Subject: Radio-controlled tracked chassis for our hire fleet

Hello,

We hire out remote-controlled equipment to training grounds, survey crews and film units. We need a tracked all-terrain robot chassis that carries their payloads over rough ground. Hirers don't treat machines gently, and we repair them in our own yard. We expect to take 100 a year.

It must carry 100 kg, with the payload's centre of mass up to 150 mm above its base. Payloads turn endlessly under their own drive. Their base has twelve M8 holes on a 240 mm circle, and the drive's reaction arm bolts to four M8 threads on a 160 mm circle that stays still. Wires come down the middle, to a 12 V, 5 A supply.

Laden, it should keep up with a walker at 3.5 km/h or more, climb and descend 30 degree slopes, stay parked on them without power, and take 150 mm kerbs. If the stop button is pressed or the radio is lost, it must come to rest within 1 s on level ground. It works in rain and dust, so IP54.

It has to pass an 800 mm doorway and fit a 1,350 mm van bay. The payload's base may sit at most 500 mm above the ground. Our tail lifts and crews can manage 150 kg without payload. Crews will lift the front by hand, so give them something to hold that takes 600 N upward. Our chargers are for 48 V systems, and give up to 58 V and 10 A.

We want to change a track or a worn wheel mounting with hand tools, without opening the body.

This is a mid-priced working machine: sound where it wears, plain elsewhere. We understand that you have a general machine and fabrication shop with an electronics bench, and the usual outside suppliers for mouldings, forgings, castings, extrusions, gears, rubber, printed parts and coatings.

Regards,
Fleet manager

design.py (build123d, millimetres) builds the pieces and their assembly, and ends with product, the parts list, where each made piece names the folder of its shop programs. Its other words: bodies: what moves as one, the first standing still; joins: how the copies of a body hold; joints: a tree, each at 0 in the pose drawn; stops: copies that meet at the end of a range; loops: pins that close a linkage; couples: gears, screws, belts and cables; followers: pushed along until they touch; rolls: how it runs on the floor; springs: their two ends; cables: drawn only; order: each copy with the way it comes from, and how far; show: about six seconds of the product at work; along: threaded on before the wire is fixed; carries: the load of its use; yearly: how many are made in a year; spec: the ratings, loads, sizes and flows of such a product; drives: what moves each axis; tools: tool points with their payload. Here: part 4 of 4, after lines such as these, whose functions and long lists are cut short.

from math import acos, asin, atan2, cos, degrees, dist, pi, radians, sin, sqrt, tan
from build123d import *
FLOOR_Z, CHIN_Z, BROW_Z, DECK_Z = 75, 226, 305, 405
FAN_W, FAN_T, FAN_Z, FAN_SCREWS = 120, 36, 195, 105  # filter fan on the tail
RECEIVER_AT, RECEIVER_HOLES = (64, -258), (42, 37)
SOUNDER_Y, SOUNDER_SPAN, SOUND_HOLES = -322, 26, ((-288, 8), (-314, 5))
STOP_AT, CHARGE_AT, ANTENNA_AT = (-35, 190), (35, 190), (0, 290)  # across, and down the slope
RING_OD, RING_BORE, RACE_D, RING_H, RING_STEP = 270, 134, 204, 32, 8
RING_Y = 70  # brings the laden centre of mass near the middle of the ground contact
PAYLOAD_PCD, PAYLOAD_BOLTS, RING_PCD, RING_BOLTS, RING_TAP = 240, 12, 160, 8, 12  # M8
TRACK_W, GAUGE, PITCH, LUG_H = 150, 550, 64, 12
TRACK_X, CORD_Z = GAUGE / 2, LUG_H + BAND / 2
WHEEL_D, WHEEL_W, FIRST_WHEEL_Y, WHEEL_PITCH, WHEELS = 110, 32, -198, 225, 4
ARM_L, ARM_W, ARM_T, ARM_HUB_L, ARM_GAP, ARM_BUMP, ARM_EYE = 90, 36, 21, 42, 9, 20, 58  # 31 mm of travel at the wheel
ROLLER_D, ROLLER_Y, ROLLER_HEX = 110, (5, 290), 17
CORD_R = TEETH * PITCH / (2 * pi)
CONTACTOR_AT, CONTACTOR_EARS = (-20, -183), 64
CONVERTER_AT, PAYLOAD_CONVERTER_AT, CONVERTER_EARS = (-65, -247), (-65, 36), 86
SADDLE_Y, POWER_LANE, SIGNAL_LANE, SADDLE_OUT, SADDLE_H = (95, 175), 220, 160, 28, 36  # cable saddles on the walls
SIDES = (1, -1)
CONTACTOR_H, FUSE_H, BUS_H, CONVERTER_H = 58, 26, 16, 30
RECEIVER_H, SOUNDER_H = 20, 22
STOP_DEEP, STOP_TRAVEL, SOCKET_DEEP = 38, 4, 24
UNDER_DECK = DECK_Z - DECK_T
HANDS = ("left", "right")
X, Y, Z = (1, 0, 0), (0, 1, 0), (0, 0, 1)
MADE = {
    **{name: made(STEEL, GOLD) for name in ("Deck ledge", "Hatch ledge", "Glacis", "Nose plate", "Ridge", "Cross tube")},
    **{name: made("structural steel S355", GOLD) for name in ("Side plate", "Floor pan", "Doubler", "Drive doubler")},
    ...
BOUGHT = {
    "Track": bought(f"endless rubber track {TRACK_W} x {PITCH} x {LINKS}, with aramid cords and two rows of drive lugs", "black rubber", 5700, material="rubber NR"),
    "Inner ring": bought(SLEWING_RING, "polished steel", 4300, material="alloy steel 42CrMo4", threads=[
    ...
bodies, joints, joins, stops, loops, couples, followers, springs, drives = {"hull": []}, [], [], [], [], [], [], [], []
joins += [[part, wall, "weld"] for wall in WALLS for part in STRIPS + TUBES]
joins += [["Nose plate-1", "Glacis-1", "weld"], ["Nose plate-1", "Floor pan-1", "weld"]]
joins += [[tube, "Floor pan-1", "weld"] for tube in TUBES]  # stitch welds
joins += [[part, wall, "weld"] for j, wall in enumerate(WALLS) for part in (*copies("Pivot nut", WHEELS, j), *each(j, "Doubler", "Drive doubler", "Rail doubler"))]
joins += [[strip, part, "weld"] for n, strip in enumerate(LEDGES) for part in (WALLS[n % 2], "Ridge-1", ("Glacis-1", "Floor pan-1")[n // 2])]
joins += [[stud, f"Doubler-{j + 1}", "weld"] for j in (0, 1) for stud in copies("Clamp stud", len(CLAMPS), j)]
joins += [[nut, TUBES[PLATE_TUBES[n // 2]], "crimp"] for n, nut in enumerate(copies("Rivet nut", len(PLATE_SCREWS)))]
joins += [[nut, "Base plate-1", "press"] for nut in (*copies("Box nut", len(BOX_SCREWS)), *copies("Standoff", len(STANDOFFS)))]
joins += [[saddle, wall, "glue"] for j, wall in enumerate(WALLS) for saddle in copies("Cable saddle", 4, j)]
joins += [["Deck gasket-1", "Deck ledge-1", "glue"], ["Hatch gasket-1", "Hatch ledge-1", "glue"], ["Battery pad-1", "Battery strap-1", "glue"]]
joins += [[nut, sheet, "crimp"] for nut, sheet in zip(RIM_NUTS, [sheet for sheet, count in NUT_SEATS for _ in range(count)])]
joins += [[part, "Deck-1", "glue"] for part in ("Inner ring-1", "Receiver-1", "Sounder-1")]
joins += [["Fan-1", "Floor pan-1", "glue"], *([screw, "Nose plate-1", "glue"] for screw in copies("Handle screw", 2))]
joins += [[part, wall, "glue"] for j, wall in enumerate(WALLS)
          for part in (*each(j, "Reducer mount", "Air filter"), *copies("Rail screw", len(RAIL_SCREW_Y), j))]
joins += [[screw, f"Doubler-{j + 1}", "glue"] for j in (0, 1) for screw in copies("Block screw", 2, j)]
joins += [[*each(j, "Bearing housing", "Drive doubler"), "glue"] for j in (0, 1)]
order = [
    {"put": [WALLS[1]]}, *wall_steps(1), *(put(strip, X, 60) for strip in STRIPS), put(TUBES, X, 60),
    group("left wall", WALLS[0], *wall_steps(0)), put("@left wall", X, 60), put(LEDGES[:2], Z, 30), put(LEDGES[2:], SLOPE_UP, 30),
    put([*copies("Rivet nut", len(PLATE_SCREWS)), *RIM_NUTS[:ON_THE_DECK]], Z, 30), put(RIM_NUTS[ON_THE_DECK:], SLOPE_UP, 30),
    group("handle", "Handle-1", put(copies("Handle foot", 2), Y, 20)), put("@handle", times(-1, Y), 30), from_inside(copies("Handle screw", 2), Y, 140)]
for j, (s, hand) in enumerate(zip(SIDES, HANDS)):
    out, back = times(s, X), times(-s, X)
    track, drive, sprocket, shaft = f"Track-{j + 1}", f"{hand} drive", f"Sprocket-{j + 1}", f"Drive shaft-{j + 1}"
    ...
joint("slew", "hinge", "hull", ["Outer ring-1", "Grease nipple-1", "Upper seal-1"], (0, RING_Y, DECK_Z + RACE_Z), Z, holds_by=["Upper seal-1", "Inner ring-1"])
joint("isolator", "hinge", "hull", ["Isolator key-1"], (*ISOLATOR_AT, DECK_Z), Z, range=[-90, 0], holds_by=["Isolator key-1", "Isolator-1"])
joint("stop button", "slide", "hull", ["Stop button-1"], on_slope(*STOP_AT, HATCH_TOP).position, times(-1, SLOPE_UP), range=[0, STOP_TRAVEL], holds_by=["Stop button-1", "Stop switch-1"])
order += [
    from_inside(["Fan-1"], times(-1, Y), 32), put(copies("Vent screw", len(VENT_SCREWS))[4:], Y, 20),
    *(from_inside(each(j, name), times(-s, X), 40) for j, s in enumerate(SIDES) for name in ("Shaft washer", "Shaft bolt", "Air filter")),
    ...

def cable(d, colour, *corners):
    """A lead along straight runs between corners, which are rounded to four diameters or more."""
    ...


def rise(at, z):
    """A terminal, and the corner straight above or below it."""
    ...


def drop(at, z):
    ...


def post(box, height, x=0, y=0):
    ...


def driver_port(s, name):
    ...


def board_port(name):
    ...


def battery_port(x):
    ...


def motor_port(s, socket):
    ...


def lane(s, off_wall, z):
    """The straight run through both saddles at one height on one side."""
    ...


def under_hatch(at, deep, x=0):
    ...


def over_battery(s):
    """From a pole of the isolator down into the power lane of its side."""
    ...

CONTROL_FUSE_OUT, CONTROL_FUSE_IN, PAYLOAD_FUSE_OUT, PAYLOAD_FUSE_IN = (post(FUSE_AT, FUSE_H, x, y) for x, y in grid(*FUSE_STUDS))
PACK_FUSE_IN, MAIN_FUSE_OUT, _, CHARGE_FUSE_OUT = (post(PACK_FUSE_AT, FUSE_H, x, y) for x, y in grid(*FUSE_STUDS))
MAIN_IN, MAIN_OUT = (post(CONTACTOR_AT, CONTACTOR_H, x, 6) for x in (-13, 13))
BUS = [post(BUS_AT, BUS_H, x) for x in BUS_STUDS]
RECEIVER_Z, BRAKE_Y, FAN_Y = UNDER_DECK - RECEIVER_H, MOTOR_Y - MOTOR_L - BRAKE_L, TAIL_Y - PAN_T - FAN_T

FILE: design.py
# 48 V rail: LiFePO4 pack, 20 Ah, 80 A peak > 80 A fuse, 0.1 m from the pack > isolator > precharged contactor > two drivers; all return to the bus bar. 10 mm2 leads.
#   Each driver (30 A, 60 A peak) draws 40 A at most from the pack, feeds its motor (18 A, 55 A peak) by a 3 x 6 mm2 lead,
#   and reads its three Hall sensors by a screened five-core lead. It is set to ramp at 2 m/s2, and to give more than 25 A, the reducer's rating, for 2 s only.
# 12 V rail: from behind the isolator > 5 A fuse > converter, 10 A > control board (4 A, fused 5 A), which also switches the fan (0.5 A).
#   The fan draws air in through both walls, past pack, motors and reducers, and out at the tail: 50 m3/h and the skin carry off 550 W of losses at 22 K.
# Switched 12 V: board > contactor coil (0.35 A) and both brakes (1.5 A each), each on its own transistor.
#   When the stop button (normally closed) opens, or the radio is lost, the controller ramps both drives to rest in 0.6 s, and then drops contactor and brakes.
#   A timer on the board cuts this rail 0.7 s after the button opens, whatever the controller does (stop category 1).
# Payload 12 V: from behind the contactor, so that a stop cuts it too > 3 A fuse > its own converter, limited to 5 A > payload socket.
# 5 V rail: regulator on the board, 0.1 A > controller, tilt sensor and receiver. The board gives each driver speed, direction and enable, and sounds the sounder.
#   By the tilt sensor it lowers the downhill speed from 1.19 m/s at 5 degrees to 0.15 m/s at 30, and beyond 5 degrees holds starts and its own slowing to 0.5 m/s2.
# Board plugs: supply JST VH, stop loop Molex Micro-Fit, receiver JST PH; the coils and drivers take JST XH, with like pins on like plugs.
# Charging: 58 V, 10 A from the charge socket > 15 A fuse > pack, and back by the bus bar.
# The leads to deck and hatch have slack to raise them by a hand's breadth, and end in plugs, which aren't drawn
cables = [
    cable(7, "red", battery_port(9), *drop(PACK_FUSE_IN, battery_port(9)[2])),
    cable(7, "red", *over_battery(1), *drop(MAIN_FUSE_OUT, POWER_LANE + 9)),
    cable(7, "red", *over_battery(-1), *drop(MAIN_IN, 275)),
    cable(7, "black", battery_port(-9), (27, -10, battery_port(-9)[2]), (27, -90, 270), *drop(BUS[1], 270)),
    cable(4, "red", *rise(CHARGE_FUSE_OUT, POWER_LANE - 10), (151, 46, POWER_LANE - 10), (151, 225, POWER_LANE - 10), (125, 268, 190), (39, 268, 190), (39, 380, 250),
          *under_hatch(CHARGE_AT, SOCKET_DEEP, 4)),
    cable(4, "black", *rise(BUS[4], 180), (140, -150, 180), *lane(1, 22, SIGNAL_LANE - 8), (120, 262, 175), (31, 262, 175), (31, 380, 250), *under_hatch(CHARGE_AT, SOCKET_DEEP, -4)),
    cable(5, "red", *rise(MAIN_IN, 205), *drop(CONTROL_FUSE_IN, 205)),
    cable(3, "red", *rise(CONTROL_FUSE_OUT, 190), *drop(post(CONVERTER_AT, CONVERTER_H, -26, 9), 190)),
    cable(3, "black", *rise(BUS[5], 205), (20, -290, 225), *drop(post(CONVERTER_AT, CONVERTER_H, -26, -9), 225)),
    *(cable(2, colour, *rise(post(CONVERTER_AT, CONVERTER_H, 26, y), z), *drop(tuple(Vector(board_port("supply")) + Vector(x, 0, 0)), z))
      for colour, x, y, z in (("red", -2, -12, 182), ("black", 2, -4, 188))),
    cable(3, "red", *rise(MAIN_OUT, 200), (-35, -155, 200), *drop(PAYLOAD_FUSE_IN, 190)),
    cable(3, "red", *rise(PAYLOAD_FUSE_OUT, 180), *drop(post(PAYLOAD_CONVERTER_AT, CONVERTER_H, -26, 9), 180)),
    cable(3, "black", *rise(BUS[3], 168), (BUS[3][0], -155, 168), (5, -155, 168), (0, 5, 180), *drop(post(PAYLOAD_CONVERTER_AT, CONVERTER_H, -26, -9), 180)),
    cable(5, "black", *rise(post(PAYLOAD_CONVERTER_AT, CONVERTER_H, 26), 300), (-40, -90, 300), (0, -60, 345), *drop((0, RING_Y, DECK_Z - SOCKET_DEEP), 345)),
    cable(3, "grey", *rise(board_port("coil"), 165), (2, -215, 210), *drop(post(CONTACTOR_AT, CONTACTOR_H, 0, -13), 210)),
    cable(3, "grey", *rise(board_port("sounder"), 250), (-40, -340, 280), *drop((0, SOUNDER_Y + 17, UNDER_DECK - SOUNDER_H), 330)),
    cable(4, "grey", *rise(board_port("receiver"), 250), (125, -320, 285), *drop((RECEIVER_AT[0], RECEIVER_AT[1] - 12, RECEIVER_Z), 330)),
    cable(3, "grey", *rise(board_port("fan"), 160), (150, -280, 160), *lane(1, 6, SIGNAL_LANE - 8), (166, 285, 140), (20, 285, 140), (48, 520, FAN_Z + 48), (48, FAN_Y, FAN_Z + 48)),
    cable(4, "yellow", *rise(board_port("stop"), 200), (-135, -315, 200), *lane(-1, 14, SIGNAL_LANE - 8), (-158, 275, 152), (-20, 275, 152), (-20, 380, 250),
          *under_hatch(STOP_AT, STOP_DEEP)),
    cable(3, "black", *rise((RECEIVER_AT[0], RECEIVER_AT[1] + 12, RECEIVER_Z), 320), (150, -150, 170), *lane(1, 14, SIGNAL_LANE - 8), (158, 275, 152), (5, 275, 152), (0, 480, 215),
          *under_hatch(ANTENNA_AT, 12))]
for j, (s, hand) in enumerate(zip(SIDES, HANDS)):
    phases, hall = driver_port(s, "phases"), motor_port(s, 1)
    cables += [
        cable(7, "red", *rise(MAIN_OUT, 226 + 8 * j), *drop(driver_port(s, "plus"), 226 + 8 * j)),
        cable(7, "black", *rise(BUS[2 - 2 * j], 195 + 20 * j), *drop(driver_port(s, "minus"), 195 + 20 * j)),
        cable(4, "grey", *rise(board_port(f"{hand} driver"), 250), *drop(driver_port(s, "signal"), 250)),
        cable(10, "orange", *rise(phases, POWER_LANE - 7), (s * 163, phases[1], POWER_LANE - 7), (s * 163, 275, POWER_LANE - 7), (s * 163, 275, 345), *drop(motor_port(s, 0), 345)),
        cable(4, "grey", *rise(driver_port(s, "hall"), 190), (s * 135, -5, 190), *lane(s, 20, SIGNAL_LANE + 6), (s * 140, 262, 215), (hall[0], 275, 315), *drop(hall, 315)),
        cable(4, "blue", *rise(board_port(f"{hand} brake"), 197), (s * 150, -245, 197), *lane(s, 8, SIGNAL_LANE + 6), (s * 140, 268, 195), (s * 140, BRAKE_Y, 195))]


def driven(forward, turn=0, bump=None):
    """The running gear after the robot has driven so far and turned so many degrees to its left, with a bump under one pair of wheels."""
    move = {"roll": forward}
    for s, hand in zip(SIDES, HANDS):
        run = forward - s * TRACK_X * radians(turn)
        move[f"{hand} drive"] = degrees(run / CORD_R)
        move.update({f"{hand} wheel {k + 1}": degrees(2 * run / WHEEL_D) for k in range(WHEELS)})
        move.update({f"{hand} roller {k + 1}": degrees(2 * run / ROLLER_D) for k in range(len(ROLLER_Y))})
        move.update({f"{hand} arm {k + 1}": ARM_BUMP * 0.8 * (k == bump) for k in range(WHEELS)})
    return move


RUN = (WHEELS + 1) * WHEEL_PITCH
show = [*({"move": driven((k + 1) * WHEEL_PITCH, bump=k), "seconds": 0.35, "steady": True} for k in range(WHEELS + 1)),
        {"move": driven(RUN, 60), "seconds": 1.2}, {"move": {"slew": 180}, "seconds": 1}, {"move": {**driven(RUN), "slew": 360}, "seconds": 1.2},
        {"move": driven(0), "seconds": 1.4}]

product = {
    "name": "Tracked all-terrain robot chassis",
    "yearly": 100,
    "pieces": {**{name: {"folder": name.lower().replace(" ", "_"), **piece} for name, piece in MADE.items()}, **BOUGHT},
    "bodies": bodies, "joins": joins, "joints": joints, "stops": stops, "loops": loops, "couples": couples, "followers": followers, "springs": springs, "drives": drives,
    "tools": [{"on": "Outer ring-1", "at": [0, RING_Y, DECK_Z + RING_H + RING_STEP], "payload_kg": 100}],
    "carries": [{"on": ["Outer ring-1"], "newtons": 1000}],
    "rolls": {"along": [0, -1, 0], "wheels": []},
    "cables": cables,
    "order": order,
    "show": show,
    "spec": {"size": [1205, GAUGE + TRACK_W, DECK_Z + RING_H + RING_STEP], "grams": 119000, "volts": 48, "watts": 1760, "ip": 54,
             "mates": [["Outer ring-1", f"PCD {PAYLOAD_PCD}"]],
             "loads": [{"on": "Handle-1", "newtons": 600, "way": list(Z)}, *({"joint": d["joint"], "newton_metres": d["peak"]} for d in drives)]},
}
